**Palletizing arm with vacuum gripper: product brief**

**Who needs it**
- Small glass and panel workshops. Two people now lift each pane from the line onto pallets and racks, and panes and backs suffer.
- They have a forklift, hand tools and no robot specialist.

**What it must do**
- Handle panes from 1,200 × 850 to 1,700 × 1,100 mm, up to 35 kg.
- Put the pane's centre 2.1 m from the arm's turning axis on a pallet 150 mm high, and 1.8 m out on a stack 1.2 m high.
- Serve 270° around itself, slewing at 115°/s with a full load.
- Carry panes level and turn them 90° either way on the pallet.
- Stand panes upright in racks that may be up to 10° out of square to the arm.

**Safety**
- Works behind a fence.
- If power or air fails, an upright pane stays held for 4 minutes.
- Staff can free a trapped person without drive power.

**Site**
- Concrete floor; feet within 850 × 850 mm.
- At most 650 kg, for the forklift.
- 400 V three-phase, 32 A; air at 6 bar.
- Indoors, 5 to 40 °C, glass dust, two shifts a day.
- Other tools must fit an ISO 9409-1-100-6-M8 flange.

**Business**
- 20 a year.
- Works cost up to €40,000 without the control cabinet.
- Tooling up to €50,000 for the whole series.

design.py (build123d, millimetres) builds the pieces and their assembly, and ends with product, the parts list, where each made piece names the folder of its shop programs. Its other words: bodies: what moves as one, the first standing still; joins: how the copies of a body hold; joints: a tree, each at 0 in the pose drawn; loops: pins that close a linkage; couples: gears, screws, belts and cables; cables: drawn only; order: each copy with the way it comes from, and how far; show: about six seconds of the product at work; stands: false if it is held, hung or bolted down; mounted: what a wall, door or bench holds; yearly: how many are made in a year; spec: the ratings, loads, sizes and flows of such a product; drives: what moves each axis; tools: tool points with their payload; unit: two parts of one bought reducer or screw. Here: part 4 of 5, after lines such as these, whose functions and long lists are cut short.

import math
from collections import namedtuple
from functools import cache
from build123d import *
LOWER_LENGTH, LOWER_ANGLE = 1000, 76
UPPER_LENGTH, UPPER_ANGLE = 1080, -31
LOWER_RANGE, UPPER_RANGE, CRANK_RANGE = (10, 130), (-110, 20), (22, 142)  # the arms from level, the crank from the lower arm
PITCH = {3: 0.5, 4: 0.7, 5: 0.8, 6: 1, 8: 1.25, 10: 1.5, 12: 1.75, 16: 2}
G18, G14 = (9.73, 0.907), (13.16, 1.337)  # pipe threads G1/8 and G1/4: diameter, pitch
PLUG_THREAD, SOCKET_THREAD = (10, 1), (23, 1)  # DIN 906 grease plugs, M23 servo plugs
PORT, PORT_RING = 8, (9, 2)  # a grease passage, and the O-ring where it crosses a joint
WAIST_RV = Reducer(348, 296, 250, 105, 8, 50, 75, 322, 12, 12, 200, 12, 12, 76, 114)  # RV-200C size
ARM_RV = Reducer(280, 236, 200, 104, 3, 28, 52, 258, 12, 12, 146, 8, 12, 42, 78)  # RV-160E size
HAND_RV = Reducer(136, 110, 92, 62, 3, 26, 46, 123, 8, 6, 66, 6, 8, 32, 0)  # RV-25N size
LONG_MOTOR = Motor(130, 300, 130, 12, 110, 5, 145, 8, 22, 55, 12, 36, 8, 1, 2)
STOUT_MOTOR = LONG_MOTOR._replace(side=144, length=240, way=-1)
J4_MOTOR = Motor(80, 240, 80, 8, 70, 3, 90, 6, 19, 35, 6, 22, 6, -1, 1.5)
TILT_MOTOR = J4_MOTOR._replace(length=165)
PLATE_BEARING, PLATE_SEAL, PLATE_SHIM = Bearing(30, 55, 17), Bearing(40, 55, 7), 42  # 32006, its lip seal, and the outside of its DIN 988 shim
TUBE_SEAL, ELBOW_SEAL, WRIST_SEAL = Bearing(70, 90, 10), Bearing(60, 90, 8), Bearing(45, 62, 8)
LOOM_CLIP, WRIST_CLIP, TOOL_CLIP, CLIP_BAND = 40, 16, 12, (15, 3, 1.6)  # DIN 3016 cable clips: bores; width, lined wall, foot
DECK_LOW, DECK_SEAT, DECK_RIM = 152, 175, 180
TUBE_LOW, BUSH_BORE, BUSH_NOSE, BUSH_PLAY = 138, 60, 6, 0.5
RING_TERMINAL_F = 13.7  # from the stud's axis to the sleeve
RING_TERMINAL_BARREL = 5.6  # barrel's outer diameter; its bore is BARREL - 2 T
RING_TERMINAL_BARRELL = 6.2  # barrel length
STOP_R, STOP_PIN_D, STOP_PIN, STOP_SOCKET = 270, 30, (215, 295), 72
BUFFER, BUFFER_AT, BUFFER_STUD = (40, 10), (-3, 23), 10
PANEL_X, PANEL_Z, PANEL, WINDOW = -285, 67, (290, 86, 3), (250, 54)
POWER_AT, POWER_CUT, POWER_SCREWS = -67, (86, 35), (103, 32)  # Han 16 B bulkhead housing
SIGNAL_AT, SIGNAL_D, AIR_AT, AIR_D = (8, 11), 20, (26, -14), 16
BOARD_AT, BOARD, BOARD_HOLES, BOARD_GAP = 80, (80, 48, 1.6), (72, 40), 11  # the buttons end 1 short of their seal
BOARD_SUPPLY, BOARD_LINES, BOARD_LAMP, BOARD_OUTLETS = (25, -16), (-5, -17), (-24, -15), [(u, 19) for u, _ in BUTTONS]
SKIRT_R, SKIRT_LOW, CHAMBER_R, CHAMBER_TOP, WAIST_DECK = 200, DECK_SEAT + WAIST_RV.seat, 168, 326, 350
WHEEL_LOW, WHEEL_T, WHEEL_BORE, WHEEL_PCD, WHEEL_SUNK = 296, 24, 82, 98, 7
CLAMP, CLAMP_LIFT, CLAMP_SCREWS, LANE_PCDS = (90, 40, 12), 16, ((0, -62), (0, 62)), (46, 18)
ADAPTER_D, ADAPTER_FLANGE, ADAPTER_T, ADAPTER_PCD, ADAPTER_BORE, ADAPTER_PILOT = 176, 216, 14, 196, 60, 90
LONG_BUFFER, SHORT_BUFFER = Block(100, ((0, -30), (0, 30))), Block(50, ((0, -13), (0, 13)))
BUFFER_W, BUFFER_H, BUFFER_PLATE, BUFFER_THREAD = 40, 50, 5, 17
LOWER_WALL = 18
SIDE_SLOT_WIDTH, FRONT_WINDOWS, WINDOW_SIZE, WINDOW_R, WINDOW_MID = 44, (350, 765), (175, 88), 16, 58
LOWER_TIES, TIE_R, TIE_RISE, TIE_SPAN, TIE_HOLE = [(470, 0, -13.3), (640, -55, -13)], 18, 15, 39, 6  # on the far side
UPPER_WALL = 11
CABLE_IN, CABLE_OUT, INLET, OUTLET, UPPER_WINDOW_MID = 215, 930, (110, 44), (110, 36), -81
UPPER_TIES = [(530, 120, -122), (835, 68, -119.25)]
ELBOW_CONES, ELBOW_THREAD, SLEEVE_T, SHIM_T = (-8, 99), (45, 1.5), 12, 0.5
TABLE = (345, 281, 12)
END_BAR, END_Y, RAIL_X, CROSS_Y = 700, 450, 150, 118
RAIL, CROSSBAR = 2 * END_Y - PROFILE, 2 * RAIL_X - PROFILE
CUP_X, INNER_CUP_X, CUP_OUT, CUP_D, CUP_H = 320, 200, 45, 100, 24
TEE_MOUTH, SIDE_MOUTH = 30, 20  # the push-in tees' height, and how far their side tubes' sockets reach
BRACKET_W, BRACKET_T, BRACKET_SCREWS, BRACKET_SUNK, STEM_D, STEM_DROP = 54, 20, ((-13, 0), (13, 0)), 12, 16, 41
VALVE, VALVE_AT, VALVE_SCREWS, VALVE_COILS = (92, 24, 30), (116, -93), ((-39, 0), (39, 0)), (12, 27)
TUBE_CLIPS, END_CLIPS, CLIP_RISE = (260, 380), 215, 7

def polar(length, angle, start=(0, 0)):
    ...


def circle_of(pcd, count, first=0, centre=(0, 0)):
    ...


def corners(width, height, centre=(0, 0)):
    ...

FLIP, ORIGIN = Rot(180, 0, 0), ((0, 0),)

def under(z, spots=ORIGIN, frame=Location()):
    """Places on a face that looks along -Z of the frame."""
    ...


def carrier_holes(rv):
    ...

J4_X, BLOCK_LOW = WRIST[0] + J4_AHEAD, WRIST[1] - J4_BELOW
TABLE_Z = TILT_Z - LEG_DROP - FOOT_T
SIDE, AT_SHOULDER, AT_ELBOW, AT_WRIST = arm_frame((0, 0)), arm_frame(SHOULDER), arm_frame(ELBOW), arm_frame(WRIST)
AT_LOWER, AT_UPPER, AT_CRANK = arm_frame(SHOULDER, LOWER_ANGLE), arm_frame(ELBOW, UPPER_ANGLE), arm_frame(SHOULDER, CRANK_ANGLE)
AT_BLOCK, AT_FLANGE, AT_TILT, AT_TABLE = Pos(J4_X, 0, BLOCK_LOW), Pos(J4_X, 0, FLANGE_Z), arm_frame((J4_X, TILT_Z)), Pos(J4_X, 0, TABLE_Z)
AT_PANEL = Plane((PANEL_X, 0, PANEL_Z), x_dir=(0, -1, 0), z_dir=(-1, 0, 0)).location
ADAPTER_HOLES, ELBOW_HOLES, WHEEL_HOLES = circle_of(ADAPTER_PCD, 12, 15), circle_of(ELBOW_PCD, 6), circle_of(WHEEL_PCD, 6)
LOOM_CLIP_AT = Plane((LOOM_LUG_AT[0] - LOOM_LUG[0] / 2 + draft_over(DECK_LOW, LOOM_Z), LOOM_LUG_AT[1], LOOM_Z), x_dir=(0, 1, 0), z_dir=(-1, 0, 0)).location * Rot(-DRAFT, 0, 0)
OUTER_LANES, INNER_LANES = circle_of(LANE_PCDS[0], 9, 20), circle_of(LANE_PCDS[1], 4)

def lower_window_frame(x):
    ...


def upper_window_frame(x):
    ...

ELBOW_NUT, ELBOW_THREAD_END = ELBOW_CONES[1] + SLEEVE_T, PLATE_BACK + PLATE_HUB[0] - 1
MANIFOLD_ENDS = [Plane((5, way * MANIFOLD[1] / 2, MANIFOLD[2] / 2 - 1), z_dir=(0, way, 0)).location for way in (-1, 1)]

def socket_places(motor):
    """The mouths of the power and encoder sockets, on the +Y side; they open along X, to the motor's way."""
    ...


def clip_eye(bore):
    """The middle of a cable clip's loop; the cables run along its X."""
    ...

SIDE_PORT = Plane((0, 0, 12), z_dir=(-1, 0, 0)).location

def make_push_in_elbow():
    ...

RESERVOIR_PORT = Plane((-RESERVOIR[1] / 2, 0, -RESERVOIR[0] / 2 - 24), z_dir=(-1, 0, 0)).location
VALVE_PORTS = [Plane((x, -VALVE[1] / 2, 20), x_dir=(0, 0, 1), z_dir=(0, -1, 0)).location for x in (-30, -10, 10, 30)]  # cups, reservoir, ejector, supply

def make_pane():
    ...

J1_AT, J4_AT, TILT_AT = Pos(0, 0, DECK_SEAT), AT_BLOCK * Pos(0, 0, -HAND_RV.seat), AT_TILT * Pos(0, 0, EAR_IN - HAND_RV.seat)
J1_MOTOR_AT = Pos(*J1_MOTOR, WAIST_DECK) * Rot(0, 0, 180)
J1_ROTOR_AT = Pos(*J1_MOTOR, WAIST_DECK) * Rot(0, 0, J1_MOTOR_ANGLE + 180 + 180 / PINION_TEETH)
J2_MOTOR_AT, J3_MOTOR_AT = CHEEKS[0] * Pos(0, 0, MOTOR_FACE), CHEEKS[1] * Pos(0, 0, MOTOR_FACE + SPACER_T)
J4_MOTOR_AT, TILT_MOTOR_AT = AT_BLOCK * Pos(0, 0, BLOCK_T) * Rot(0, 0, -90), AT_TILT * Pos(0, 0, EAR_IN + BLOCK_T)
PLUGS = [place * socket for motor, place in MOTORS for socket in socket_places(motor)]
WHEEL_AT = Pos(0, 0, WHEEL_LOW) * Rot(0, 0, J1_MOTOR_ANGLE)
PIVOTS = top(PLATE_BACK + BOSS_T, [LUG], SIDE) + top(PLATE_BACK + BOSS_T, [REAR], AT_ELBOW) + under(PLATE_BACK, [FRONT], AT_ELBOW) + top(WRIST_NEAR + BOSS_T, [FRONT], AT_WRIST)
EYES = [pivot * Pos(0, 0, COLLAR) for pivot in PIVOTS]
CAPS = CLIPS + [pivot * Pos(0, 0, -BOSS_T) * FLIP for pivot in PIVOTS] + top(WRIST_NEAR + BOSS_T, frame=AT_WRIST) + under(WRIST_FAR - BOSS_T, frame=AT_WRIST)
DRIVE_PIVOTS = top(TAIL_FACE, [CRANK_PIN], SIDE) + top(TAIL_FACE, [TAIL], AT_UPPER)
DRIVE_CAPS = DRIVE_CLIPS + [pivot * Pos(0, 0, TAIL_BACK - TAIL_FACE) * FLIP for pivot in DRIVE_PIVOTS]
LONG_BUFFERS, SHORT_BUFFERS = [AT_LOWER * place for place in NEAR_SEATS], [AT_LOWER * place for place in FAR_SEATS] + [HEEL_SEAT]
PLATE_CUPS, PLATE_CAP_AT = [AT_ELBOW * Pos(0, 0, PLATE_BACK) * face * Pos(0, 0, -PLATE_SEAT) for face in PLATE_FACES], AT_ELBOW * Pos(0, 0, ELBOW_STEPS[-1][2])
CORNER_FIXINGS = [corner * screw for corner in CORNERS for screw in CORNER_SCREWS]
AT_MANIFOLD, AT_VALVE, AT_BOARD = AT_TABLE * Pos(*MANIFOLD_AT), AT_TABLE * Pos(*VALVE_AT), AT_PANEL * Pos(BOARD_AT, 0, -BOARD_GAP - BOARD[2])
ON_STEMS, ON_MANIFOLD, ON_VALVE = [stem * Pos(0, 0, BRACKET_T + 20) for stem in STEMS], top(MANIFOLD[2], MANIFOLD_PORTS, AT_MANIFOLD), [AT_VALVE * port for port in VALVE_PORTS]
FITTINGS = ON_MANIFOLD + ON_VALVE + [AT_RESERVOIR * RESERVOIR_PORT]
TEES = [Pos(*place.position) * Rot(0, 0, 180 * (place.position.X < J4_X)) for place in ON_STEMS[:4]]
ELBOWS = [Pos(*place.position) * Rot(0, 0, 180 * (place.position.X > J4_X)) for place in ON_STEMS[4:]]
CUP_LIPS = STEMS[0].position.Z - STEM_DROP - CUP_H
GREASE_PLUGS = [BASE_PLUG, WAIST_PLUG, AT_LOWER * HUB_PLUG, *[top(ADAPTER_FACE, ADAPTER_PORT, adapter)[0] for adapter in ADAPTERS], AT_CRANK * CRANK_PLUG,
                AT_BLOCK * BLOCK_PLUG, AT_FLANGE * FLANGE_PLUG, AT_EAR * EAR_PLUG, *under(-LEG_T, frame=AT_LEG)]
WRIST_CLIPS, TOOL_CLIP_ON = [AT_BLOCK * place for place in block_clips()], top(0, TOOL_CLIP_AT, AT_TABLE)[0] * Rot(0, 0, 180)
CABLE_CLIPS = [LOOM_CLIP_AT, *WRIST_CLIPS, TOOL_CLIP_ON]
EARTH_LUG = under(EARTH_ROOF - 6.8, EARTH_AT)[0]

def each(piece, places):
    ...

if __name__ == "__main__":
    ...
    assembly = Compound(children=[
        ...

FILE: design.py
        *each(make_push_in_elbow(), ELBOWS),  # Push-in elbow
        Pos(J4_X, 0, CUP_LIPS) * make_pane(),  # Glass pane-1
    ])


# ================================================================ product
def n(name, *numbers):
    """Copies by number."""
    return [f"{name}-{k}" for k in numbers or (1,)]


def run(name, last, first=1):
    return n(name, *range(first, last + 1))


def made(name, material, finish, **more):
    return {name: {"folder": name.lower().replace(" ", "_"), "material": material, "finish": finish, **more}}


def bought(name, what, grams, finish="ground steel", material="steel", **more):
    return {name: {"bought": what, "grams": grams, "finish": finish, "material": material, **more}}


def thread(d, pitch, start, end, male=False):
    return {"male": male, "d": d, "pitch": pitch, "from": list(start), "to": list(end)}


def along(place, z):
    return tuple((place * Pos(0, 0, z)).position)


def motor_unit(name, motor, what, grams):
    sockets = [thread(*SOCKET_THREAD, along(place, 0), along(place, -8), True) for place in socket_places(motor)]
    end = [thread(motor.end_screw, PITCH[motor.end_screw], (0, 0, -motor.reach), (0, 0, 2.5 * motor.end_screw - motor.reach))]
    return (bought(f"{name} stator", what, round(0.67 * grams), "black paint", "aluminium, electrical steel, copper", threads=sockets) | bought(f"{name} rotor", what, round(0.25 * grams), threads=end)
            | bought(f"{name} brake", what, round(0.07 * grams), "blackened steel") | bought(f"{name} encoder", what, round(0.01 * grams), "green plastic", "PBT-GF30"))


def reducer_unit(name, rv, what, grams):
    holes = [thread(rv.carrier_screw, PITCH[rv.carrier_screw], (x, y, 0), (x, y, 2 * rv.carrier_screw)) for x, y in carrier_holes(rv)]
    return bought(f"{name} case", what, round(0.55 * grams)) | bought(f"{name} carrier", what, round(0.45 * grams), threads=holes)


def bearing_unit(name, what, grams):
    return bought(f"{name} outer ring", what, round(grams / 2), material="bearing steel 100Cr6") | bought(f"{name} inner ring", what, round(grams / 2), material="bearing steel 100Cr6")


def buffer_unit(name, buffer):
    what = f"polyurethane block buffer {BUFFER_W} x {buffer.length} x {BUFFER_H}, 95 Shore A, bonded to a steel plate, for two M6"
    return bought(name, what, 2 * buffer.length, "black rubber", "TPU") | bought(f"{name} plate", what, 1.5 * buffer.length, "blackened steel")


CAST, BRIGHT, IRON = "#949a9b cast aluminium", "aluminium", "#565a60 paint"
J1_UNIT, ARM_UNIT = "hollow cycloidal reducer RV-200C size, 35 to 1, 1960 N m", "cycloidal reducer RV-160E size, 170 to 1 at the case, 1568 N m at 15 rpm and 1890 N m at 8 rpm"
J4_UNIT, TILT_UNIT = "cycloidal reducer RV-25N size, 81 to 1, 245 N m", "cycloidal reducer RV-25N size, 107 to 1, 245 N m"
CUP_UNIT = "flat vacuum suction cup for glass, 100 mm, sealing on 92, silicone, G1/4 male, 400 N at -60 kPa"
EARTH_TERMINAL = "crimp ring terminal M8, yellow, 4-6 mm2"
SERVO = "AC servo motor {} mm, 400 V, {} kW, {} N m, {} rpm, with shaft seal, thermal protector, 24 V brake and batteryless multi-turn encoder"
# All screws, the stud caps' too, and the elbow nut are locked with medium threadlocker; those in reducers and adapters are of class 12.9.
# In the hardened castings their threads strip at 79 kN (M10) and 119 kN (M12), above the screws' proof loads.
SCREWS = {
    "M16x45": ["Foot"], "M12x55": ["Shoulder carrier", "Case"], "M12x50": ["Stop"], "M12x45": ["J1 carrier"], "M10x45": ["Ear"], "M10x40": ["Adapter"], "M10x35": ["Elbow"], "M10x25": ["Stop pin"],
    "M8x90": ["Spacer"], "M8x35": ["Earth"], "M8x30": ["Wrist"], "M8x25": ["Motor", "Gear", "Head", "Leg", "Tilt foot", "Gripper plate"], "M8x20": ["Pinion", "Flange", "Bracket", "Corner"],
    "M6x40": ["Clamp"], "M6x30": ["Wheel", "Small case"], "M6x20": ["Small motor", "Small gear", "Buffer"], "M6x12": ["Clip", "Reservoir"], "M5x50": ["Cross"], "M5x16": ["Bush"], "M5x12": ["Plate"],
    "M5x10": ["Cover"], "M4x40": ["Valve"], "M4x35": ["Manifold"], "M4x12": ["Connector"], "M3x10": ["Guard"], "M3x6": ["Board"]}
# The iron is EN-GJS-500-7, that of the drive link EN-GJS-700-2, and the 42CrMo4 bar is bought quenched and tempered.
pieces = {
    **made("Base", "ductile iron", IRON), **made("Floor pad", "mild steel S235", "#63686a paint"), **made("Stop block", "steel C45", "blackened steel"), **made("Stop pin", "steel C45", "zinc steel"),
    **made("Connector plate", "steel DC01", "zinc steel"), **made("Brake board", "FR4", "green plastic"), **made("Cable tube", "steel C45", "steel"),
    **made("Base cover", "steel DC01", IRON), **made("Plate gasket", "foam", "black rubber"), **made("Button seal", "silicone", "clear"), **made("Button guard", "steel DC01", "zinc steel"),
    **made("Tube bush", "acetal (POM)", "black plastic"), **made("Plate cap", "steel C45", "blackened steel"), **made("Drive link", "ductile iron", IRON), **made("Drive cap", "steel C45", "blackened steel"),
    **made("Cable clamp", "aluminium 6061-T6", BRIGHT), **made("Drive stud", "alloy steel 42CrMo4", "steel"),
    **made("J1 wheel", "alloy steel 42CrMo4", "steel"), **made("J1 pinion", "alloy steel 42CrMo4", "steel"), **made("Waist", "aluminium A356", CAST),
    **made("Motor adapter", "steel C45", "steel"), **made("Motor spacer", "aluminium 6061-T6", "black anodised aluminium"), **made("Lower arm", "aluminium A356", CAST),
    **made("Crank", "aluminium A356", CAST), **made("Bowed link", "ductile iron", IRON), **made("Elbow plate", "aluminium A356", CAST), **made("Upper rod", "aluminium A356", BRIGHT),
    **made("Pivot stud", "alloy steel 42CrMo4", "steel"), **made("Pivot cap", "steel C45", "blackened steel"), **made("Upper arm", "aluminium A356", BRIGHT),
    **made("Elbow shaft", "alloy steel 42CrMo4", "steel", threads=[thread(*ELBOW_THREAD, (0, 0, ELBOW_NUT - 1), (0, 0, ELBOW_THREAD_END), True)]), **made("Elbow sleeve", "steel C45", "steel"),
    **made("Wrist shaft", "alloy steel 42CrMo4", "steel"), **made("Wrist sleeve", "steel C45", "steel"), **made("Tool flange", "steel C45", "steel"),
    **{name: entry for name in ("Near wrist plate", "Far wrist plate", "Wrist block", "Head plate", "Tilt ear", "Tilt leg", "Tilt foot", "Gripper plate", "Cup bracket", "Manifold")
       for entry in made(name, "aluminium 6061-T6", BRIGHT).values()},
    **{name: entry for name in ("Rail", "End bar", "Crossbar") for entry in made(name, "aluminium 6063-T6", BRIGHT).values()},
    **{f"{name} screw": {"bought": f"ISO4762 {size}", "finish": "blackened steel"} for size, names in SCREWS.items() for name in names},
    **{name: {"bought": "ISO10642 M10x25", "finish": "blackened steel"} for name in ("Cap screw", "Drive cap screw")}, "Sole screw": {"bought": "ISO10642 M10x35"}, "Connector nut": {"bought": "ISO4032 M4"},
    "Wrist dowel": {"bought": "ISO2338 6x24"}, "Flange dowel": {"bought": "ISO2338 8x16"}, "Tilt dowel": {"bought": "ISO2338 8x24"}, "Stem nut": {"bought": "ISO4035 M16x1"}, "Earth nut": {"bought": "ISO4032 M8"},
    "Earth washer": {"bought": "ISO7089 M8"}, "Gripper plate washer": {"bought": "ISO7089 M8"}, "Bush washer": {"bought": "ISO7089 M5"}, "Foot dowel": {"bought": "ISO2338 12x32"},
    "Plate cap screw": {"bought": "ISO10642 M10x30", "finish": "blackened steel"},
    **motor_unit("Long motor", LONG_MOTOR, SERVO.format(130, 3.5, 11, 3000), 15000), **motor_unit("J2 motor", STOUT_MOTOR, SERVO.format(144, 4, 13, 3000), 15500),
    **motor_unit("J4 motor", J4_MOTOR, SERVO.format(80, 1, 4, 2500), 4600), **motor_unit("Tilt motor", TILT_MOTOR, SERVO.format(80, 0.75, 2.4, 3000), 3300),
    **reducer_unit("J1", WAIST_RV, J1_UNIT, 50000), **reducer_unit("Shoulder", ARM_RV, ARM_UNIT, 25500), **reducer_unit("J4", HAND_RV, J4_UNIT, 3800), **reducer_unit("Tilt", HAND_RV, TILT_UNIT, 3800),
    **bought("J1 input sleeve", J1_UNIT, 2100, threads=[thread(6, 1, (x, y, WHEEL_LOW - DECK_SEAT), (x, y, WHEEL_LOW - DECK_SEAT - 16)) for x, y in WHEEL_HOLES]),
    **bought("J2 input gear", ARM_UNIT, 1050), **bought("J3 input gear", ARM_UNIT, 1550), **bought("J4 input gear", J4_UNIT, 260), **bought("Tilt input gear", TILT_UNIT, 260),
    **bearing_unit("Eye bearing", "double-row angular contact ball bearing 3205-2RS, 25 x 52 x 20.6", 180), **bearing_unit("Crank bearing", "sealed spherical roller bearing BS2-2214-2RS, 70 x 125 x 38", 1800),
    **bearing_unit("Drive bearing", "sealed full-complement cylindrical roller bearing SL04 5007-PP, 35 x 62 x 36, 88 kN static", 480),
    **bearing_unit("Wheel bearing", "thin section ball bearing 61816-2RS, 80 x 100 x 10", 150), **bearing_unit("Plate bearing", "taper roller bearing 32006, 30 x 55 x 17, 44 kN static", 170),
    **bearing_unit("Elbow bearing", "taper roller bearing 30210, 50 x 90 x 21.75", 540), **bearing_unit("Wrist bearing", "taper roller bearing 32007, 35 x 62 x 18", 220),
    **{name: entry for name, s, grams in (("Tube seal", TUBE_SEAL, 40), ("Elbow seal", ELBOW_SEAL, 45), ("Wrist seal", WRIST_SEAL, 20), ("Plate seal", PLATE_SEAL, 15))
       for entry in bought(name, f"rotary shaft seal {s.bore} x {s.outside} x {s.width}, type A, nbr", grams, "black rubber", "rubber NBR").values()},
    **{name: entry for name, rv in (("J1 O-ring", WAIST_RV), ("Shoulder O-ring", ARM_RV), ("Small O-ring", HAND_RV))
       for entry in bought(name, f"O-ring {rv.body - 5} x 3, NBR", rv.body // 35, "black rubber", "rubber NBR").values()},
    **{name: entry for name, d, cord in (("Tube O-ring", 71, 3), ("Motor O-ring", LONG_MOTOR.spigot, LONG_MOTOR.cord), ("Adapter O-ring", ADAPTER_PILOT, LONG_MOTOR.cord),
                                            ("Small motor O-ring", J4_MOTOR.spigot, J4_MOTOR.cord), ("Port O-ring", *PORT_RING))
       for entry in bought(name, f"O-ring {d} x {cord}, NBR", 1, "black rubber", "rubber NBR").values()},
    **bought("Wrist shim", "shim ring 35 x 45 x 0.5, steel, DIN 988", 2.5), **bought("Plate shim", "shim ring 30 x 42 x 0.5, steel, DIN 988", 2.7),
    **bought("Earth lug", EARTH_TERMINAL, 2.19, "tin", "copper, tinned"), **bought("Earth lug sleeve", EARTH_TERMINAL, 0.19, "yellow plastic", "PVC"),
    **bought("Earth lock washer", "spring lock washer M8, DIN 127 B, 8.1 x 14.8 x 2", 1.7, "zinc steel", "spring steel"),
    **{name: entry for name, wall, long in (("Window", LOWER_WALL, 500), ("Front", LOWER_WALL, 500), ("Inlet", UPPER_WALL, 280), ("Outlet", UPPER_WALL, 280)) for name, entry in
       bought(f"{name} grommet", f"rubber grommet strip, U-section for a wall of {wall}, {long} long", 0.06 * long, "#a4a8aa rubber", "rubber EPDM", flexible=True).items()},
    **{name: entry for name, bore in (("Loom clip", LOOM_CLIP), ("Wrist clip", WRIST_CLIP), ("Gripper clip", TOOL_CLIP))
       for entry in bought(name, f"rubber-lined P-clip DIN 3016, {bore} x 15, for M6", 0.7 * bore, "zinc steel").values()},
    **bought("Buffer", "polyurethane stop buffer 40 x 10, M8 stud", 25, "black rubber", "TPU", threads=[thread(8, 1.25, (0, 0, 0), (0, 0, -BUFFER_STUD), True)]),
    **buffer_unit("Long buffer", LONG_BUFFER), **buffer_unit("Short buffer", SHORT_BUFFER),
    **bought("Clamp insert", "slit multi-cable sealing insert 65 x 12, 13 holes", 36, "black rubber", "rubber NBR"),
    **{name: entry for name in ("Lower tie", "Upper tie") for entry in bought(name, "cable tie 4.8 x 200, nylon, 220 N", 1.5, "black plastic", "PA66", flexible=True).values()},
    **bought("Circlip", "internal circlip DIN 472, 52 x 2", 8, "blackened steel", "spring steel", flexible=True),
    **bought("Drive circlip", "internal circlip DIN 472, 62 x 2", 11, "blackened steel", "spring steel", flexible=True),
    **bought("Elbow nut", "slotted shaft nut KM9, M45x1.5", 120, threads=[thread(*ELBOW_THREAD, (0, 0, 0), (0, 0, 10))]),
    **bought("Long key", "parallel key DIN 6885 A 6 x 6 x 36", 10), **bought("Short key", "parallel key DIN 6885 A 6 x 6 x 22", 6), **bought("Pinion washer", "heavy washer 8.4 x 30 x 3", 15),
    **bought("Grease plug", "taper pipe plug DIN 906 M10x1", 4, "blackened steel", threads=[thread(*PLUG_THREAD, (0, 0, -1), (0, 0, -9), True)]),
    **bought("Motor plug", "keyed servo plug M23x1, with a power insert (630 V 30 A) or a signal insert", 90, "black plastic", "zinc", threads=[thread(*SOCKET_THREAD, (0, 0, 0), (0, 0, -8))]),
    **bought("Power connector", "modular heavy-duty bulkhead connector size 16 B, 500 V: 9 poles of 40 A, 6 of 16 A, 12 of 10 A and earth", 340, "grey paint", "aluminium"),
    **bought("Signal connector", "circular panel connector M20x1.5, 26 poles, 60 V 3 A", 60, "nickel", "brass", threads=[thread(SIGNAL_D, 1.5, (0, 0, 0), (0, 0, -14), True)]),
    **bought("Signal nut", "hex lock nut M20x1.5", 5, "nickel", "brass", threads=[thread(SIGNAL_D, 1.5, (0, 0, 0), (0, 0, 3))]),
    **bought("Air inlet", "push-in bulkhead union M16x1, 8 mm tube, 10 bar", 35, "nickel", "brass", threads=[thread(AIR_D, 1, (0, 0, 0), (0, 0, -14), True)]),
    **bought("Air inlet nut", "hex lock nut M16x1", 3, "nickel", "brass", threads=[thread(AIR_D, 1, (0, 0, 0), (0, 0, 2.5))]),
    **bought("Clamp spacer", "spacer sleeve 6.4 x 18 x 16", 10, BRIGHT, "aluminium"), **bought("Clamp washer", "large washer ISO 7093, 6.4 x 18 x 1.6", 3, "zinc steel"),
    **bought("Tube clip", "tube clip for profile slot 10, tube 8, polyamide", 3, "black plastic", "PA6"), **bought("End cap", "end cap for profile 45 x 45, polyamide", 7, "black plastic", "PA6"),
    **bought("Standoff", "hexagon standoff M3 x 11, tapped through", 2, "nickel", "brass", threads=[thread(3, 0.5, (0, 0, 0), (0, 0, BOARD_GAP))]),
    **bought("Slot nut", "T-slot nut for profile, slot 10, M8, steel", 18, "zinc steel", threads=[thread(8, 1.25, (0, 0, 1.8), (0, 0, -7.5))]),
    **bought("Corner bracket", "die-cast corner bracket 42 x 42 for profile 45", 55, BRIGHT, "aluminium A380"),
    **bought("Spring stem", "spring plunger for suction cups M16x1, G1/4 to G1/8, stroke 10", 110, "nickel",
             threads=[thread(STEM_D, 1, (0, 0, 0), (0, 0, BRACKET_T + 9), True), thread(*G14, (0, 0, -STEM_DROP), (0, 0, 11 - STEM_DROP)), thread(*G18, (0, 0, BRACKET_T + 20), (0, 0, BRACKET_T + 11))]),
    **bought("Cup fitting", CUP_UNIT, 26, "nickel", "brass", threads=[thread(*G14, (0, 0, 0), (0, 0, 9), True)]),
    **bought("Suction cup", CUP_UNIT, 55, "#f0663c rubber", "silicone", flexible=True),
    **bought("Push-in fitting", "push-in fitting G1/8, 8 mm tube, 10 bar", 12, "nickel", "brass", threads=[thread(*G18, (0, 0, 0), (0, 0, -6), True)]),
    **bought("Push-in tee", "push-in run tee G1/8, two 8 mm tubes, 10 bar", 22, "nickel", "brass", threads=[thread(*G18, (0, 0, 0), (0, 0, -6), True)]),
    **bought("Push-in elbow", "push-in elbow G1/8, 8 mm tube, 10 bar", 16, "nickel", "brass", threads=[thread(*G18, (0, 0, 0), (0, 0, -6), True)]),
    **bought("Reservoir", "vacuum reservoir 1 l, 85 x 200, with two feet, G1/8", 480, BRIGHT, "aluminium", threads=[thread(*G18, along(RESERVOIR_PORT, 0), along(RESERVOIR_PORT, -7))]),
    **bought("Ejector", "inline vacuum ejector G1/8 with check valve and silencer, 6 bar, -85 kPa", 40, "black plastic", "aluminium", threads=[thread(*G18, (0, 0, 0), (0, 0, -7), True)]),
    **bought("Vacuum switch", "vacuum switch G1/8, 24 V, PNP and analogue output", 30, "black plastic", "PBT-GF30", threads=[thread(*G18, (0, 0, 0), (0, 0, -7), True)]),
    **bought("Valve", "block of three solenoid valves 2/2: ejector and suction open at rest, throttled blow-off closed at rest, G1/8, 24 V DC 3 x 3 W", 360, "black plastic", "aluminium",
             threads=[thread(*G18, along(port, 0), along(port, -8)) for port in VALVE_PORTS]),
    **bought("Glass pane", "black glass pane 1690 x 1100 x 5", 23200, "#181b2b paint", "glass", prop=True),
}


def pivot(k):
    """What is fast to the boss of pivot k."""
    return n("Pivot stud", k) + n("Eye bearing inner ring", k) + n("Pivot cap", k, k + 4) + n("Cap screw", k, k + 4)


def drive_pivot(k):
    return n("Drive stud", k) + n("Drive bearing inner ring", k) + n("Drive cap", k, k + 2) + n("Drive cap screw", k, k + 2)


def eye(*numbers):
    return n("Eye bearing outer ring", *numbers) + n("Circlip", *numbers)


def buffer(k):
    """Stop buffers by number: J2 back, J2 forward, arms folded, arms open, top of J3."""
    name, copy = ("Long buffer", k) if k < 3 else ("Short buffer", k - 2)
    return n(name, copy) + n(f"{name} plate", copy)


def housing(name, k=1):
    return n(f"{name} stator", k) + n(f"{name} brake", k) + n(f"{name} encoder", k)


bodies = {
    "base": n("Base"),
    "waist": n("Waist") + n("J1 case") + n("J1 O-ring") + run("Case screw", 12) + n("Tube seal") + run("Cable clamp", 2) + n("Clamp insert") + run("Cross screw", 2) + run("Clamp spacer", 2) + run("Clamp washer", 2) + run("Clamp screw", 2)
    + n("Stop pin") + n("Stop pin screw") + buffer(5) + n("Buffer screw", 9, 10) + n("Wheel bearing outer ring") + housing("Long motor", 1) + housing("Long motor", 2)
    + housing("J2 motor") + run("Motor plug", 6) + run("Motor screw", 8) + run("Spacer screw", 4) + run("Motor adapter", 2) + n("Motor spacer") + run("Adapter screw", 24)
    + run("Shoulder carrier screw", 16) + run("Shoulder carrier", 2) + run("Motor O-ring", 4) + run("Adapter O-ring", 2) + n("Grease plug", 2, 4, 5) + n("Port O-ring", 2, 3) + pivot(1),
    "J1 wheel": n("J1 wheel") + n("J1 input sleeve") + run("Wheel screw", 6) + n("Wheel bearing inner ring"),
    "J1 rotor": n("Long motor rotor", 1) + n("Long key", 1) + n("J1 pinion") + n("Pinion washer") + n("Pinion screw"),
    "J2 rotor": n("J2 motor rotor") + n("Long key", 2) + n("J2 input gear") + n("Gear screw", 1),
    "J3 rotor": n("Long motor rotor", 2) + n("Long key", 3) + n("J3 input gear") + n("Gear screw", 2),
    "lower arm": n("Lower arm") + n("Shoulder case", 1) + n("Shoulder O-ring", 1) + run("Case screw", 24, 13) + n("Grease plug", 3) + n("Crank bearing outer ring")
    + run("Elbow bearing outer ring", 2) + run("Elbow seal", 2) + run("Lower tie", 2) + n("Window grommet") + n("Front grommet") + buffer(1) + buffer(2) + buffer(3) + buffer(4) + run("Buffer screw", 8),
    "crank": n("Crank") + n("Shoulder case", 2) + n("Shoulder O-ring", 2) + run("Case screw", 36, 25) + n("Crank bearing inner ring") + drive_pivot(1) + n("Grease plug", 6),
    "drive link": n("Drive link") + run("Drive bearing outer ring", 2) + run("Drive circlip", 2),
    "levelling link": n("Bowed link") + eye(1, 2),
    "upper arm": n("Upper arm") + n("Elbow shaft") + run("Elbow screw", 6) + run("Elbow bearing inner ring", 2) + n("Elbow sleeve") + n("Elbow nut") + drive_pivot(2) + run("Plate bearing inner ring", 2)
    + n("Plate shim") + n("Plate cap") + n("Plate cap screw") + run("Wrist bearing outer ring", 2) + run("Wrist seal", 2) + run("Upper tie", 2) + n("Inlet grommet") + n("Outlet grommet"),
    "elbow plate": n("Elbow plate") + run("Plate bearing outer ring", 2) + run("Plate seal", 2) + pivot(2) + pivot(3),
    "upper rod": n("Upper rod") + eye(3, 4),
    "wrist": n("Wrist block") + n("Wrist shaft") + run("Wrist bearing inner ring", 2) + run("Wrist sleeve", 2) + run("Wrist shim", 2) + n("Near wrist plate") + n("Far wrist plate") + run("Wrist screw", 7) + run("Wrist dowel", 2) + pivot(4)
    + n("Pivot cap", 9, 10) + n("Cap screw", 9, 10) + n("J4 case") + n("Small O-ring", 1) + run("Small case screw", 8) + housing("J4 motor") + run("Small motor screw", 4) + n("Motor plug", 7, 8)
    + n("Small motor O-ring", 1) + n("Grease plug", 7) + run("Wrist clip", 2) + n("Clip screw", 2, 3),
    "J4 rotor": n("J4 motor rotor") + n("Short key", 1) + n("J4 input gear") + n("Small gear screw", 1),
    "flange": n("Tool flange") + n("J4 carrier") + run("Flange screw", 6) + n("Flange dowel") + n("Head plate") + run("Head screw", 6) + n("Tilt ear") + run("Ear screw", 3) + n("Tilt case") + n("Small O-ring", 2)
    + run("Small case screw", 16, 9) + housing("Tilt motor") + run("Small motor screw", 8, 5) + n("Motor plug", 9, 10) + n("Small motor O-ring", 2) + n("Grease plug", 8, 9) + n("Port O-ring", 4) + run("Tilt dowel", 2),
    "tilt rotor": n("Tilt motor rotor") + n("Short key", 2) + n("Tilt input gear") + n("Small gear screw", 2),
    "gripper": [copy for name, count in (
        ("Gripper plate", 1), ("Tilt carrier", 1), ("Tilt leg", 1), ("Leg screw", 6), ("Tilt foot", 1), ("Sole screw", 3), ("Tilt foot screw", 6), ("Gripper plate screw", 8), ("Gripper plate washer", 8),
        ("Rail", 2), ("End bar", 2), ("End cap", 4),
        ("Crossbar", 2), ("Tube clip", 12), ("Corner bracket", 8), ("Corner screw", 16), ("Slot nut", 40), ("Cup bracket", 8), ("Bracket screw", 16), ("Spring stem", 8), ("Stem nut", 8), ("Cup fitting", 8), ("Suction cup", 8),
        ("Manifold", 1), ("Ejector", 1), ("Vacuum switch", 1), ("Valve", 1), ("Valve screw", 2), ("Manifold screw", 2), ("Push-in fitting", 12), ("Push-in tee", 4), ("Push-in elbow", 4), ("Reservoir", 1), ("Reservoir screw", 4), ("Gripper clip", 1), ("Glass pane", 1))
        for copy in run(name, count)] + n("Grease plug", 10) + n("Port O-ring", 5) + n("Tilt dowel", 3, 4) + n("Clip screw", 4),
}

UP, DOWN, NEAR, FAR, AHEAD, BEHIND = (0, 0, 1), (0, 0, -1), (0, -1, 0), (0, 1, 0), (1, 0, 0), (-1, 0, 0)


def hinge(name, on, moves, place, axis=FAR, **more):
    return {"name": name, "type": "hinge", "on": on, "moves": moves, "at": along(place, 0), "axis": axis, **more}


def outward(place, axis=2):
    """The way that a place's own X (0) or Z (2) points."""
    return tuple(round(v, 6) for v in (place.x_axis if axis == 0 else place.z_axis).direction)


def put(copies, way=None, travel=60):
    return {"put": copies, "from": way, "travel": travel} if way else {"put": copies}


def group(name, *steps):
    return {"group": name, "steps": list(steps)}


def bearing(name, *numbers):
    return n(f"{name} outer ring", *numbers) + n(f"{name} inner ring", *numbers)


def eye_steps(k):
    return [put(bearing("Eye bearing", k), outward(EYES[k - 1])), put(n("Circlip", k), outward(EYES[k - 1]))]


def cap_steps(k):
    return [put(n("Pivot cap", k), outward(CAPS[k - 1]), 15), put(n("Cap screw", k), outward(CAPS[k - 1]), 26)]


def stud_steps(k):
    return [put(n("Pivot stud", k), outward(PIVOTS[k - 1]), 50), *cap_steps(k + 4)]


def drive_cap_steps(k):
    return [put(n("Drive cap", k), outward(DRIVE_CAPS[k - 1]), 15), put(n("Drive cap screw", k), outward(DRIVE_CAPS[k - 1]), 26)]


def drive_stud_steps(k):
    return [put(n("Drive stud", k), NEAR), *drive_cap_steps(k + 2)]


def buffer_steps(*numbers):
    ways = [outward(place) for place in LONG_BUFFERS + SHORT_BUFFERS]
    return [step for k in numbers for step in (put(buffer(k), ways[k - 1], 30), put(n("Buffer screw", 2 * k - 1, 2 * k), ways[k - 1], 70))]


def clip_steps(k, copy):
    return [put([copy], outward(CABLE_CLIPS[k - 1]), 25), put(n("Clip screw", k), outward(CABLE_CLIPS[k - 1]), 15)]


def plug_steps(*numbers):
    return [put(n("Grease plug", k), outward(GREASE_PLUGS[k - 1]), 20) for k in numbers]


def motor_group(title, name, k, place, key, *shaft_end):
    """A motor with its key and what goes on its shaft."""
    back = tuple(-v for v in outward(place))
    return group(title, put(housing(name, k) + n(f"{name} rotor", k)), put(key, outward(place, 0), 20), *[put(copy, back, 110) for copy in shaft_end])


def slot_nuts(profile_copy, way, length, *numbers, clips=(), ends=(NEAR, FAR)):
    """A profile with its nuts slid in from one end, the furthest first, and its tube clips from both ends."""
    return group(profile_copy, put([profile_copy]), *[put(n("Slot nut", k), way, length) for k in numbers], *[put(n("Tube clip", k), ends[i % 2], 200) for i, k in enumerate(clips)])


order = [
    put(run("Floor pad", 4)), put(run("Foot dowel", 2), UP),
    group("J1 reducer", put(n("J1 case") + n("J1 carrier") + n("J1 input sleeve")), put(n("J1 O-ring"), UP), put(n("J1 wheel"), UP), put(run("Wheel screw", 6), UP), put(bearing("Wheel bearing"), UP)),
    group("foot", put(n("Base")), put(n("Cable tube"), UP, 220), put(n("Tube bush"), DOWN, 140), put(run("Bush washer", 3), DOWN, 140), put(run("Bush screw", 3), DOWN, 150),
          put(n("Tube O-ring"), UP, 200), put(n("Port O-ring", 1), UP, 90), put(n("Stop block"), UP), put(run("Stop screw", 2), UP, 90), put(n("Buffer", 1), NEAR, 15), put(n("Buffer", 2), FAR, 15),
          put(n("Earth washer"), UP), put(n("Earth screw"), UP), put(n("Earth nut", 1), DOWN, 100), put(n("Earth lug") + n("Earth lug sleeve"), DOWN, 100),
          put(n("Earth lock washer"), DOWN, 100), put(n("Earth nut", 2), DOWN, 100)),
    group("connectors", put(n("Connector plate")), put(n("Power connector") + n("Signal connector") + n("Air inlet"), BEHIND), put(run("Connector screw", 4), BEHIND),
          put(run("Connector nut", 4) + n("Signal nut") + n("Air inlet nut"), AHEAD), put(n("Button seal"), BEHIND), put(n("Button guard"), BEHIND), put(run("Standoff", 4), AHEAD),
          put(run("Guard screw", 4), BEHIND), put(n("Brake board"), AHEAD), put(run("Board screw", 4), AHEAD)),
    group("turret", put(n("Waist")), put(["@J1 reducer"], DOWN, 120), put(run("Case screw", 12), DOWN), put(["@foot"], DOWN, 150), put(run("J1 carrier screw", 12), DOWN, 200),
          *clip_steps(1, "Loom clip-1"), put(n("Plate gasket"), BEHIND), put(["@connectors"], BEHIND), put(run("Plate screw", 6), BEHIND), put(n("Base cover"), DOWN), put(run("Cover screw", 10), DOWN)),
    put(["@turret"], UP), put(run("Foot screw", 4), UP), put(n("Tube seal"), UP), put(n("Stop pin"), DOWN, STOP_SOCKET + 3), put(n("Stop pin screw"), UP), *buffer_steps(5),
    group("clamp", put(n("Clamp insert")), put(n("Cable clamp", 1), FAR), put(n("Cable clamp", 2), NEAR), put(n("Cross screw", 1), FAR), put(n("Cross screw", 2), NEAR)),
    put(run("Clamp spacer", 2), UP), put(["@clamp"], UP), put(run("Clamp washer", 2), UP), put(run("Clamp screw", 2), UP),
    *plug_steps(1, 2),
    motor_group("J1 drive", "Long motor", 1, J1_ROTOR_AT, n("Long key", 1), n("J1 pinion"), n("Pinion washer"), n("Pinion screw")),
    put(n("Motor O-ring", 1), UP), put(["@J1 drive"], UP, 100), put(run("Motor screw", 4), UP), *stud_steps(1),
    group("J2 reducer", put(n("Shoulder case", 1) + n("Shoulder carrier", 1)), put(n("Shoulder O-ring", 1), FAR)),
    group("J3 reducer", put(n("Shoulder case", 2) + n("Shoulder carrier", 2)), put(n("Shoulder O-ring", 2), NEAR)),
    group("crank", put(n("Crank")), put(["@J3 reducer"], FAR, 120), put(run("Case screw", 36, 25), FAR, 90), *drive_stud_steps(1), *plug_steps(6)),
    group("lower arm", put(n("Lower arm")), *buffer_steps(1, 2, 3, 4), put(["@J2 reducer"], NEAR, 120), put(run("Case screw", 24, 13), NEAR, 90), put(bearing("Crank bearing"), FAR, 110), put(["@crank"], FAR, 110),
          *plug_steps(3), put(bearing("Elbow bearing", 1), FAR), put(n("Elbow seal", 1), FAR)),
    put(["@lower arm"], UP, 400),  # on a sling through its slots; the adapters then bring their O-rings with them
    *[group(f"adapter {k}", put(n("Motor adapter", k)), put(n("Adapter O-ring", k) + n("Port O-ring", k + 1), way), *plug_steps(k + 3)) for k, way in ((1, FAR), (2, NEAR))],
    put(["@adapter 1"], NEAR, 80), put(run("Adapter screw", 12) + run("Shoulder carrier screw", 8), NEAR, 90),
    put(["@adapter 2"], FAR, 80), put(run("Adapter screw", 24, 13) + run("Shoulder carrier screw", 16, 9), FAR, 90),
    put(n("Motor O-ring", 3), FAR), put(n("Motor spacer"), FAR), put(n("Motor O-ring", 4), FAR), put(n("Motor O-ring", 2), NEAR),
    motor_group("J2 drive", "J2 motor", 1, J2_MOTOR_AT, n("Long key", 2), n("J2 input gear"), n("Gear screw", 1)), put(["@J2 drive"], NEAR, 180), put(run("Motor screw", 8, 5), NEAR),
    motor_group("J3 drive", "Long motor", 2, J3_MOTOR_AT, n("Long key", 3), n("J3 input gear"), n("Gear screw", 2)), put(["@J3 drive"], FAR, 220), put(run("Spacer screw", 4), FAR, 100),
    group("upper arm", put(n("Upper arm")), put(n("Elbow shaft"), FAR, 320), put(run("Elbow screw", 6), FAR), *drive_stud_steps(2),
          put(bearing("Wrist bearing", 1), FAR), put(n("Wrist shaft"), FAR, 280), put(bearing("Wrist bearing", 2), NEAR, 70),
          put(n("Wrist sleeve", 1), FAR), put(n("Wrist seal", 1), FAR), put(n("Wrist sleeve", 2), NEAR), put(n("Wrist seal", 2), NEAR), put(n("Wrist shim", 1), FAR), put(n("Wrist shim", 2), NEAR)),
    put(["@upper arm"], FAR, 260), put(bearing("Elbow bearing", 2), NEAR, 110), put(n("Elbow sleeve"), NEAR, 80), put(n("Elbow seal", 2), NEAR, 80), put(n("Elbow nut"), NEAR, 80),
    group("drive link", put(n("Drive link")), *[put(bearing("Drive bearing", k), NEAR) for k in (1, 2)], put(run("Drive circlip", 2), NEAR)),
    put(["@drive link"], NEAR, 45), *drive_cap_steps(1), *drive_cap_steps(2),
    group("J4 reducer", put(n("J4 case") + n("J4 carrier")), put(n("Small O-ring", 1), UP)),
    motor_group("J4 drive", "J4 motor", 1, J4_MOTOR_AT, n("Short key", 1), n("J4 input gear"), n("Small gear screw", 1)),
    group("wrist", put(n("Wrist block")), put(["@J4 reducer"], DOWN), put(run("Small case screw", 8), DOWN), put(n("Small motor O-ring", 1), UP), put(["@J4 drive"], UP, 80), put(run("Small motor screw", 4), UP),
          put(n("Port O-ring", 4), DOWN), put(n("Tool flange"), DOWN), put(run("Flange screw", 6) + n("Flange dowel"), DOWN), *plug_steps(7, 8), *clip_steps(2, "Wrist clip-1"), *clip_steps(3, "Wrist clip-2"),
          put(n("Wrist dowel", 1), NEAR), put(n("Wrist dowel", 2), FAR),
          put(n("Far wrist plate"), FAR), put(run("Wrist screw", 7, 5), FAR)),
    {"put": ["@wrist"], "path": [[0, 27, 0], [200, 0, -200]]}, *cap_steps(10),
    group("near plate", put(n("Near wrist plate")), *stud_steps(4)), put(["@near plate"], NEAR), put(run("Wrist screw", 4), NEAR), *cap_steps(9),
    group("upper rod", put(n("Upper rod")), *eye_steps(3), *eye_steps(4), put(n("Pivot stud", 3), NEAR), *cap_steps(3)), put(["@upper rod"], NEAR), *cap_steps(4),
    group("elbow plate", put(n("Elbow plate")), put(bearing("Plate bearing", 1), FAR), put(n("Plate seal", 1), FAR), put(bearing("Plate bearing", 2), NEAR), *stud_steps(2)),
    put(["@elbow plate"], NEAR), put(n("Plate shim"), NEAR), put(n("Plate seal", 2), NEAR), put(n("Plate cap"), NEAR), put(n("Plate cap screw"), NEAR), *cap_steps(7),
    group("levelling link", put(n("Bowed link")), *eye_steps(1), *eye_steps(2)), put(["@levelling link"], NEAR), *cap_steps(1), *cap_steps(2),
    put(n("Head plate"), DOWN), put(run("Head screw", 6), DOWN), put(run("Tilt dowel", 2), NEAR),
    group("tilt reducer", put(n("Tilt case") + n("Tilt carrier")), put(n("Small O-ring", 2), NEAR)),
    motor_group("tilt drive", "Tilt motor", 1, TILT_MOTOR_AT, n("Short key", 2), n("Tilt input gear"), n("Small gear screw", 2)),
    group("tilt head", put(n("Tilt ear")), put(["@tilt reducer"], FAR), put(run("Small case screw", 16, 9), FAR), put(n("Small motor O-ring", 2), NEAR), put(["@tilt drive"], NEAR, 80),
          put(run("Small motor screw", 8, 5), NEAR), *plug_steps(9)),
    put(["@tilt head"], NEAR, 200), put(run("Ear screw", 3), NEAR),
    group("tilt leg", put(n("Tilt leg")), put(n("Tilt dowel", 3, 4), DOWN), put(n("Tilt foot"), DOWN), put(run("Sole screw", 3), DOWN), put(n("Port O-ring", 5), NEAR), *plug_steps(10)),
    slot_nuts("Rail-1", FAR, RAIL, 1, 2, 10, 18, 23, 15, clips=(1, 2, 5, 6)), slot_nuts("Rail-2", FAR, RAIL, 7, 8, 11, 19, 22, 14, clips=(3, 4, 7, 8)),
    slot_nuts("Crossbar-1", AHEAD, CROSSBAR, 3, 5, 17, 20), slot_nuts("Crossbar-2", AHEAD, CROSSBAR, 4, 6, 24, 21),
    slot_nuts("End bar-1", AHEAD, END_BAR, 9, 12, 26, 25, 34, 33, 38, 37, 30, 29, clips=(9, 11), ends=(BEHIND, AHEAD)),
    slot_nuts("End bar-2", AHEAD, END_BAR, 16, 13, 27, 28, 35, 36, 39, 40, 31, 32, clips=(10, 12), ends=(BEHIND, AHEAD)),
    group("reservoir", put(n("Reservoir")), put(n("Push-in fitting", 12), BEHIND, 20)),

    group("gripper", put(["@Rail-1"]), put(["@Crossbar-1"], UP), put(["@Crossbar-2"], UP), put(["@Rail-2"], AHEAD), put(["@End bar-1"], NEAR), put(["@End bar-2"], FAR), put(run("Corner bracket", 8), UP),
          *[{"put": n("Corner screw", k + 1), "path": [[56 * v for v in outward(place)], [0, 0, 60]]} for k, place in enumerate(CORNER_FIXINGS)],
          put(n("Gripper plate"), UP), put(run("Gripper plate washer", 8), UP), put(run("Gripper plate screw", 8), UP), put(run("End cap", 2), BEHIND, 20), put(n("End cap", 3, 4), AHEAD, 20),
          put(run("Cup bracket", 8), DOWN), put(run("Bracket screw", 16), DOWN), put(run("Spring stem", 8), DOWN), put(run("Stem nut", 8), UP),
          *[put(n("Cup fitting", k) + n("Suction cup", k), DOWN) for k in range(1, 9)],
          put(n("Manifold") + n("Valve"), UP), put(run("Manifold screw", 2) + run("Valve screw", 2), UP), put(n("Ejector"), NEAR, 20), put(n("Vacuum switch"), FAR, 20),
          put(["@reservoir"], DOWN, 120), put(run("Reservoir screw", 4), DOWN), put(run("Push-in tee", 4) + run("Push-in elbow", 4), UP), put(run("Push-in fitting", 7), UP), put(run("Push-in fitting", 11, 8), NEAR, 20), *clip_steps(4, "Gripper clip-1"),
          put(["@tilt leg"], UP), put(run("Tilt foot screw", 6), UP, 200)),
    {"put": ["@gripper"], "path": [[0, 12, 0], [0, 0, -240]]}, put(run("Leg screw", 6), FAR, 160),
    *[put(n("Motor plug", k + 1), outward(place), 20) for k, place in enumerate(PLUGS)],
    put(n("Window grommet"), outward(AT_LOWER * lower_window_frame(0) * FLIP), 40), put(n("Front grommet"), outward(AT_LOWER * lower_window_frame(0)), 40),
    put(n("Inlet grommet"), outward(AT_UPPER * upper_window_frame(0) * FLIP), 40), put(n("Outlet grommet"), outward(AT_UPPER * upper_window_frame(0)), 40),
    {"put": run("Lower tie", 2) + run("Upper tie", 2), "in_place": "tied"},
    put(n("Glass pane"), DOWN),
]

# ---------------------------------------------------------------- cables and air lines
# The cabinet is left out. Its rails reach the connector plate in the base:
#   400 V 3 phase, 32 A breaker: five servo drives (J1 and J3: 8 A, 24 A peak; J2: 9 A, 27 A peak; J4: 3 A, 9 A peak; tilt: 2 A, 6 A peak). Each feeds its motor
#     through the power connector (40 A poles for J1 to J3, 16 A for the others) and one shielded orange cable (three cores and earth of 2.5 or 0.75 mm2, and a brake pair).
#   Earth: from the power connector to each motor, and to the stud in the base, whose head takes the site's bonding lead.
#   24 V, 4 A fuse, through two contacts of the safety relay in series: the brake board, through 10 A poles of the power connector. Five high-side switches of 8 A feed
#     the brakes (3 x 0.75 A, 2 x 0.4 A); a 33 V suppressor across each coil lets it close within its rated time. Each switch is closed by its drive's brake output,
#     through the signal connector, or by its release button, for which a key in the cabinet must bridge the relay. Sling the arm before pressing one.
#     An idle drive shorts its motor's winding, so a released arm sinks slowly. The drives test each brake at every start. The brake pairs run on in the motor cables; they are drawn to where these begin
#   5 V, 1 A, shared: the five encoders, which also report the winding's heat; each has a cable and a data pair to its drive, through the signal connector.
#   24 V, 1 A fuse: the three valves (0.13 A each, outputs of the controller) and the vacuum switch (two inputs), through the signal connector.
#   Stop (category 1): the buttons on cabinet and pendant open a two-channel safety relay. All drives slow together along the path, at no more than 4.5 m/s2 at the pane,
#     which takes 1.2 s from full speed; after 1.5 s the relay cuts the brakes' rail, and then the drives' torque. If the mains fail, the 24 V are buffered
#     and the drives run the same ramp on the arm's own energy. Each brake is set to its motor's rated torque.
#   Air, 6 bar: inlet, valve block. The first valve runs the ejector, which empties the reservoir through its check valve; the second joins the reservoir to the cups.
#     Both are open at rest, so the cups suck on when the 24 V fail. To let the pane go the second is shut, and the third blows into the cups.
#     The switch stands in the cups' gallery with nothing between it and them, so one open cup keeps it from -80 kPa. Before each lift the second valve shuts for a second,
#     and the cups must lose under 0.5 kPa (0.1 l/min). At that leak, with the air off too, the 1.35 l hold an upright 35 kg for 5 minutes with a reserve of 3, while a horn sounds.
ORANGE, BLACK, BLUE = "#ee6a35 rubber", "black rubber", "#6fb2ee plastic"


def headed(stops):
    """(body, point, heading) for (body, point) stops; a stop without a heading takes that of its neighbours."""
    points = [Vector(stop[1]) for stop in stops]
    heading = lambda k: (points[k] - points[k - 1]).normalized() + (points[k + 1] - points[k]).normalized()
    return [(body, points[k], (Vector(way[0]) if way else heading(k)).normalized()) for k, (body, _, *way) in enumerate(stops)]


def cable(d, finish, *stops):
    return {"d": d, "finish": finish, "through": [[body, list(point), list(heading)] for body, point, heading in headed(stops)]}


def strand(bundle, axis, u, v):
    """One line of a bundle, u toward an axis and v across it from the bundle's middle."""
    frames = [(body, point, heading, heading.cross(Vector(axis)).normalized()) for body, point, heading in headed(bundle)]
    return [(body, point + across.cross(heading) * u + across * v, heading) for body, point, heading, across in frames]


def leaves(body, place, z=0):
    return body, along(place, z), outward(place)


def enters(body, place, z=0):
    return body, along(place, z), outward(place * FLIP)


def on(body, *points, shift=(0, 0, 0), frame=Location()):
    return [(body, (frame * Pos(*point)).position + Vector(shift)) for point in points]


def tied(body, frame, tie, wall):
    return body, along(frame * Pos(*tie), wall + TIE_RISE), outward(frame, 0)


def clipped(body, clip, bore, way, spot=(0, 0)):
    return body, along(clip * clip_eye(bore) * Pos(0, *spot), 0), way


# Service loops. Between their clamps, clips and ties the lines run free, and slide in the grommets. Length as laid, and the most that the joint's range asks:
#   J1 1,210, which twists 136 degrees a metre; J2 1,160, 1,070; elbow 1,120, 980; wrist pivot 500 to 790, 460 to 590
LOOM_LOOP = [clipped("base", LOOM_CLIP_AT, LOOM_CLIP, NEAR), *on("base", *[(*polar(radius, angle), 48) for radius, angle in ((215, -130), (204, -100), (202, -70), (205, -25), (200, 20), (180, 62))]),
             ("base", (0, 86, 44), NEAR)]
LOOM = dict(zip(OUTER_LANES + INNER_LANES, [(14, 5), (7, 12), (-1, 15), (-8, 10), (-15, 2), (-11, -7), (1, -13), (11, -12), (13, -4), (7, 1), (0, 5), (-5, 1), (1, -3)]))
BUNDLE = [(u, v) for v in (-9, 1) for u in (-10, 0, 10)] + [(0, 11)]
THROUGH_THE_ARM = [
    ("waist", (-18, -15, 530), UP), *on("waist", (-27, -60, 645), (-65, -110, 700), (-150, -78, 712), (-138, 2, 745), (-45, -20, 795), (30, -50, 870)),
    *on("lower arm", (FRONT_WINDOWS[0] - 20, 125, WINDOW_MID), (FRONT_WINDOWS[0] + 45, 45, 45), frame=AT_LOWER), *[tied("lower arm", AT_LOWER, tie, LOWER_WALL) for tie in LOWER_TIES],
    *on("lower arm", (FRONT_WINDOWS[1] - 35, -112, 48), (FRONT_WINDOWS[1] + 70, -172, 25), frame=AT_LOWER),
    *on("upper arm", (170, -45, -35), (CABLE_IN - 25, 45, UPPER_WINDOW_MID), (108, 77, -80), (50, 137, -76), (116, 194, -76), (260, 183, -76), (400, 140, -85), frame=AT_UPPER),
    *[tied("upper arm", AT_UPPER, tie, UPPER_WALL) for tie in UPPER_TIES], ("upper arm", along(AT_UPPER * Pos(CABLE_OUT, 92), UPPER_WINDOW_MID), AHEAD)]


def up_the_tube(socket, lane):
    """From the back of a connector through the clip and the loop in the base, and up the hollow J1."""
    x, y = LOOM[lane]
    return [leaves("base", socket), *strand(LOOM_LOOP, UP, y, -x), ("base", (*lane, TUBE_LOW), UP), *[("waist", (*lane, WAIST_DECK + CLAMP_LIFT + z), UP) for z in (-6, CLAMP[2] + 4)]]


def to_wrist(socket, lane, place):
    return up_the_tube(socket, lane) + strand(THROUGH_THE_ARM, FAR, *BUNDLE[place])


POWER_PINS = under(-19, [(POWER_AT + 16 * k, 0) for k in range(-2, 3)], AT_PANEL)
SIGNAL_PINS = under(-11, circle_of(12, 7, 0, SIGNAL_AT), AT_PANEL)
PLUG_END = 44
TO_MOTORS = [  # from the tube to the motors of J1, J2 and J3
    [(-18, -38, 465), (-52, -122, 498), (-135, -136, 485), (-232, -132, 458), (-298, -128, 535)],
    [(-2, -43, 447), (-45, -125, 464), (-132, -156, 462), (-178, -246, 497), (-140, -330, 565), (-95, -378, 655), (10, -381, 735)],
    [(-38, 40, 460), (-112, 108, 485), (-155, 185, 530), (-30, 270, 650), (62, 330, 765), (48, 440, 778)]]
OVER_J4 = [(1410, 82, 1195), (1492, 72, 1235), (1506, 42, 1350), (1540, 70, 1402), (1572, 116, 1350), (1570, 125, 1250)]
TO_TILT = [("upper arm", (1400, 72, 1212)), *on("wrist", (1450, 10, 1165), (1432, -52, 1070))]
TILT_LOOP = [(1385, -56, 930), (1235, -48, 835), (1228, -118, 815), (1330, -192, 860)]
DOWN_THE_WRIST = [(1395, 50, 1215), (1440, -35, 1235), (1540, -66, 1205), (1590, -68, 1110)]
VALVE_LOOP = [*on("flange", (1596, -140, 925), (1622, -305, 890)), *on("gripper", (1565, -352, 815), (1450, -255, 735), (1436, -152, 712))]


def tilt_cable(d, finish, socket, lane, place, plug, spot, shift):
    return cable(d, finish, *to_wrist(socket, lane, place), *[(body, Vector(point) + Vector(shift)) for body, point in TO_TILT], clipped("wrist", WRIST_CLIPS[0], WRIST_CLIP, DOWN, spot),
                 *on("flange", *TILT_LOOP, shift=shift), enters("flange", plug, PLUG_END))


def to_gripper(socket, lane, place, spot, shift):
    return [*to_wrist(socket, lane, place), *on("wrist", *DOWN_THE_WRIST, shift=shift), clipped("wrist", WRIST_CLIPS[1], WRIST_CLIP, DOWN, spot)]


def air_tube(start, points, end):
    """On the gripper, through points from the middle of its plate."""
    return cable(8, BLUE, start, *on("gripper", *points, frame=AT_TABLE), end)


def cup_tube(k):
    """From the manifold along the frame to a cup."""
    (x, y), port = corners(2 * CUP_X, 2 * END_Y)[k], ON_MANIFOLD[(4, 5, 3, 6)[k]]
    u, v, lying = math.copysign(1, x), math.copysign(1, y), TABLE_Z - TABLE[2] + CLIP_RISE
    over = [(-RAIL_X - 10, v * 60 + 20, TABLE_Z + 108), (-RAIL_X - 15, v * 165, TABLE_Z + 25)] if u < 0 else [(-112, v * 88 + 20, TABLE_Z + 106), (-75, v * 175, TABLE_Z + 25), (70, v * 190, TABLE_Z + 10)]
    clips = [("gripper", (J4_X + u * RAIL_X, v * (clip + end), lying), (0, v, 0)) for clip, end in zip(TUBE_CLIPS, (-6, 6))] + [("gripper", (J4_X + u * (END_CLIPS + end), y, lying), (u, 0, 0)) for end in (-6, 6)]
    return cable(8, BLUE, leaves("gripper", port, 20), *on("gripper", *over, shift=(J4_X, 0, 0)), *clips, ("gripper", (J4_X + x - u * 33, y + v * 24, lying + 36), (u, 0.6 * v, 0)), enters("gripper", ON_STEMS[k], TEE_MOUTH))


def pair_tube(k):
    """From an outer cup's tee to the inner cup beside it, with slack for the stems' stroke."""
    start, end = leaves("gripper", TEES[k] * SIDE_PORT, SIDE_MOUTH), enters("gripper", ELBOWS[k] * SIDE_PORT, SIDE_MOUTH)
    x, y = corners(CUP_X + INNER_CUP_X, 2 * (END_Y + CUP_OUT + 5))[k]
    return cable(8, BLUE, start, ("gripper", (J4_X + x, y, start[1][2])), end)


cables = [
    *[cable(d, finish, *up_the_tube(pins[k], lane), *on("waist", *TO_MOTORS[k], shift=shift), enters("waist", PLUGS[2 * k + plug], PLUG_END))
      for k in range(3) for plug, (d, finish, pins, lane, shift) in enumerate(((13, ORANGE, POWER_PINS, OUTER_LANES[(5, 6, 3)[k]], (0, 0, 0)), (7, BLACK, SIGNAL_PINS, INNER_LANES[(2, 3, 1)[k]], (-12, 0, 16))))],
    cable(9, ORANGE, *to_wrist(POWER_PINS[3], OUTER_LANES[0], 2), *on("wrist", *OVER_J4), enters("wrist", PLUGS[6], PLUG_END)),
    cable(7, ORANGE, *to_wrist(SIGNAL_PINS[3], INNER_LANES[0], 5), *on("wrist", *OVER_J4, shift=(-8, -10, 12)), enters("wrist", PLUGS[7], PLUG_END)),
    tilt_cable(9, ORANGE, POWER_PINS[4], OUTER_LANES[8], 6, PLUGS[8], (3.5, 0), (0, 0, 0)),
    tilt_cable(7, BLACK, SIGNAL_PINS[4], OUTER_LANES[7], 4, PLUGS[9], (-4.5, 0), (-6, -6, 4)),
    cable(7, BLACK, *to_gripper(SIGNAL_PINS[5], OUTER_LANES[1], 0, (-4.4, 0), (0, 0, 0)), *VALVE_LOOP, clipped("gripper", TOOL_CLIP_ON, TOOL_CLIP, AHEAD, (2.5, 0)),
          *on("gripper", (1565, -115, 745), (1615, -80, 765)), enters("gripper", AT_VALVE * Pos(*VALVE_COILS), VALVE[2])),
    cable(5, BLACK, *to_gripper(SIGNAL_PINS[6], OUTER_LANES[2], 1, (-0.5, 5.4), (2, 5, 4)), *[(body, Vector(point) + Vector(2, -2, 6)) for body, point in VALVE_LOOP],
          clipped("gripper", TOOL_CLIP_ON, TOOL_CLIP, AHEAD, (-3.5, 0)), *on("gripper", (1562, -95, 725), (1608, 0, 722), (1555, 115, 716), (1415, 158, 708)), enters("gripper", AT_MANIFOLD * MANIFOLD_ENDS[1], 44)),
    cable(8, BLUE, *to_gripper(under(-11, [AIR_AT], AT_PANEL)[0], OUTER_LANES[4], 3, (3.5, -1.5), (6, -4, 10)), ("flange", (1625, -5, 865)),
          *on("gripper", (1655, 105, 745), (1705, 90, 705), (1736, -118, 706), (1696, -170, 711)), enters("gripper", ON_VALVE[3], 20)),
    air_tube(leaves("gripper", ON_VALVE[2], 20), [(75, -205, 20), (-85, -215, 16)], enters("gripper", AT_MANIFOLD * MANIFOLD_ENDS[0], 68)),
    air_tube(leaves("gripper", ON_VALVE[1], 20), [(55, -182, 28), (-75, -172, 42), (-127, -112, 86)], enters("gripper", ON_MANIFOLD[0], 20)),
    air_tube(leaves("gripper", ON_VALVE[0], 20), [(40, -165, 26), (-55, -140, 48), (-105, -62, 88)], enters("gripper", ON_MANIFOLD[2], 20)),
    air_tube(leaves("gripper", FITTINGS[-1], 20), [(-175, -8, -74), (-208, -26, -10), (-200, -38, 55), (-165, -42, 84)], enters("gripper", ON_MANIFOLD[1], 20)),
    cable(4, "#9bb82a rubber", leaves("base", under(-19, [(POWER_AT - 32, -11)], AT_PANEL)[0]), ("base", (-190, 92, 68)), enters("base", EARTH_LUG * Pos(0, 0, RING_TERMINAL_BARREL / 2) * Rot(0, 90, 0), RING_TERMINAL_F + RING_TERMINAL_BARRELL)),
    *[cup_tube(k) for k in range(4)],
    *[pair_tube(k) for k in range(4)],
    *[cable(3, BLACK, leaves("base", AT_BOARD * Pos(*spot) * FLIP), ("base", (-225, 10, PANEL_Z + spot[1])), enters("base", pin))
      for spot, pin in zip(BOARD_OUTLETS + [BOARD_SUPPLY, BOARD_LINES], under(-19, [(POWER_AT + 16 * k, 11) for k in range(-2, 3)] + [(POWER_AT, -11)], AT_PANEL) + under(-11, [SIGNAL_AT], AT_PANEL))],
]

product = {
    "name": "Palletizing arm with vacuum gripper",
    "yearly": 20,
    "pieces": pieces,
    "bodies": bodies,
    "joins": [
        *[[copy, "Lower arm-1", "press"] for copy in run("Elbow bearing outer ring", 2) + run("Elbow seal", 2) + n("Crank bearing outer ring")],
        *[[copy, "Upper arm-1", "press"] for copy in run("Wrist bearing outer ring", 2) + run("Wrist seal", 2)],
        *[[copy, "Elbow plate-1", "press"] for copy in run("Plate bearing outer ring", 2) + run("Plate seal", 2)],
        ["Tube seal-1", "Waist-1", "press"], *[["Clamp insert-1", half, "clamp"] for half in run("Cable clamp", 2)],
        *[[tie, f"{arm} arm-1", "tie"] for arm in ("Lower", "Upper") for tie in run(f"{arm} tie", 2)],
        ["Wrist dowel-1", "Wrist block-1", "press"], ["Wrist dowel-2", "Wrist block-1", "press"], ["Flange dowel-1", "Tool flange-1", "press"],
        *[[f"Tilt dowel-{k}", "Head plate-1" if k < 3 else "Tilt leg-1", "press"] for k in range(1, 5)], ["Wheel bearing inner ring-1", "J1 wheel-1", "press"],
        ["Foot dowel-1", "Floor pad-1", "press"], ["Foot dowel-2", "Floor pad-4", "press"], ["Drive stud-1", "Crank-1", "press"], ["Drive stud-2", "Upper arm-1", "press"],
        *[[f"End cap-{k + 1}", f"End bar-{k % 2 + 1}", "press"] for k in range(4)], *[[*buffer(k), "glue"] for k in range(1, 6)],
        *[[f"Tube clip-{k + 1}", f"Rail-{k // 2 % 2 + 1}" if k < 8 else f"End bar-{k % 2 + 1}", "clamp"] for k in range(12)]],
    # Each range is that of the axis alone. The controller also keeps the arms 30 to 150 degrees apart, the tool and its pane off floor, waist and both arms,
    # and J4 within 90 degrees of zero while the gripper is tilted past 20, and within 15 past 80; those joint limits can't be listed
    # Buffered stops stand just beyond the ranges of J1 and J2, beyond the top of J3's, and beyond the arms' angle to each other.
    "joints": [
        hinge("J1", "base", "waist", J1_AT, UP, range=[-165, 165]),
        hinge("J2", "waist", "lower arm", AT_SHOULDER, range=[LOWER_ANGLE - angle for angle in LOWER_RANGE[::-1]], after={"J3": 10, "gripper tilt": 90}),
        hinge("J3", "waist", "crank", AT_SHOULDER, NEAR, range=[angle - UPPER_ANGLE for angle in UPPER_RANGE], after={"J2": 32.5}),
        hinge("elbow", "lower arm", "upper arm", AT_ELBOW),
        hinge("crank pin", "crank", "drive link", DRIVE_PIVOTS[0]),
        hinge("plate", "upper arm", "elbow plate", PLATE_CUPS[1]),
        hinge("lug", "waist", "levelling link", PIVOTS[0]),
        hinge("rod", "elbow plate", "upper rod", PIVOTS[2]),
        hinge("wrist pivot", "upper arm", "wrist", AT_WRIST),
        hinge("J4", "wrist", "flange", J4_AT, UP, range=[-180, 180]),
        hinge("gripper tilt", "flange", "gripper", TILT_AT, NEAR, range=[-10, 90]),
        hinge("J1 wheel", "waist", "J1 wheel", WHEEL_AT, UP), hinge("J1 rotor", "waist", "J1 rotor", J1_MOTOR_AT, UP),
        hinge("J2 rotor", "waist", "J2 rotor", J2_MOTOR_AT), hinge("J3 rotor", "waist", "J3 rotor", J3_MOTOR_AT, NEAR),
        hinge("J4 rotor", "wrist", "J4 rotor", J4_MOTOR_AT, UP), hinge("tilt rotor", "flange", "tilt rotor", TILT_MOTOR_AT, NEAR)],
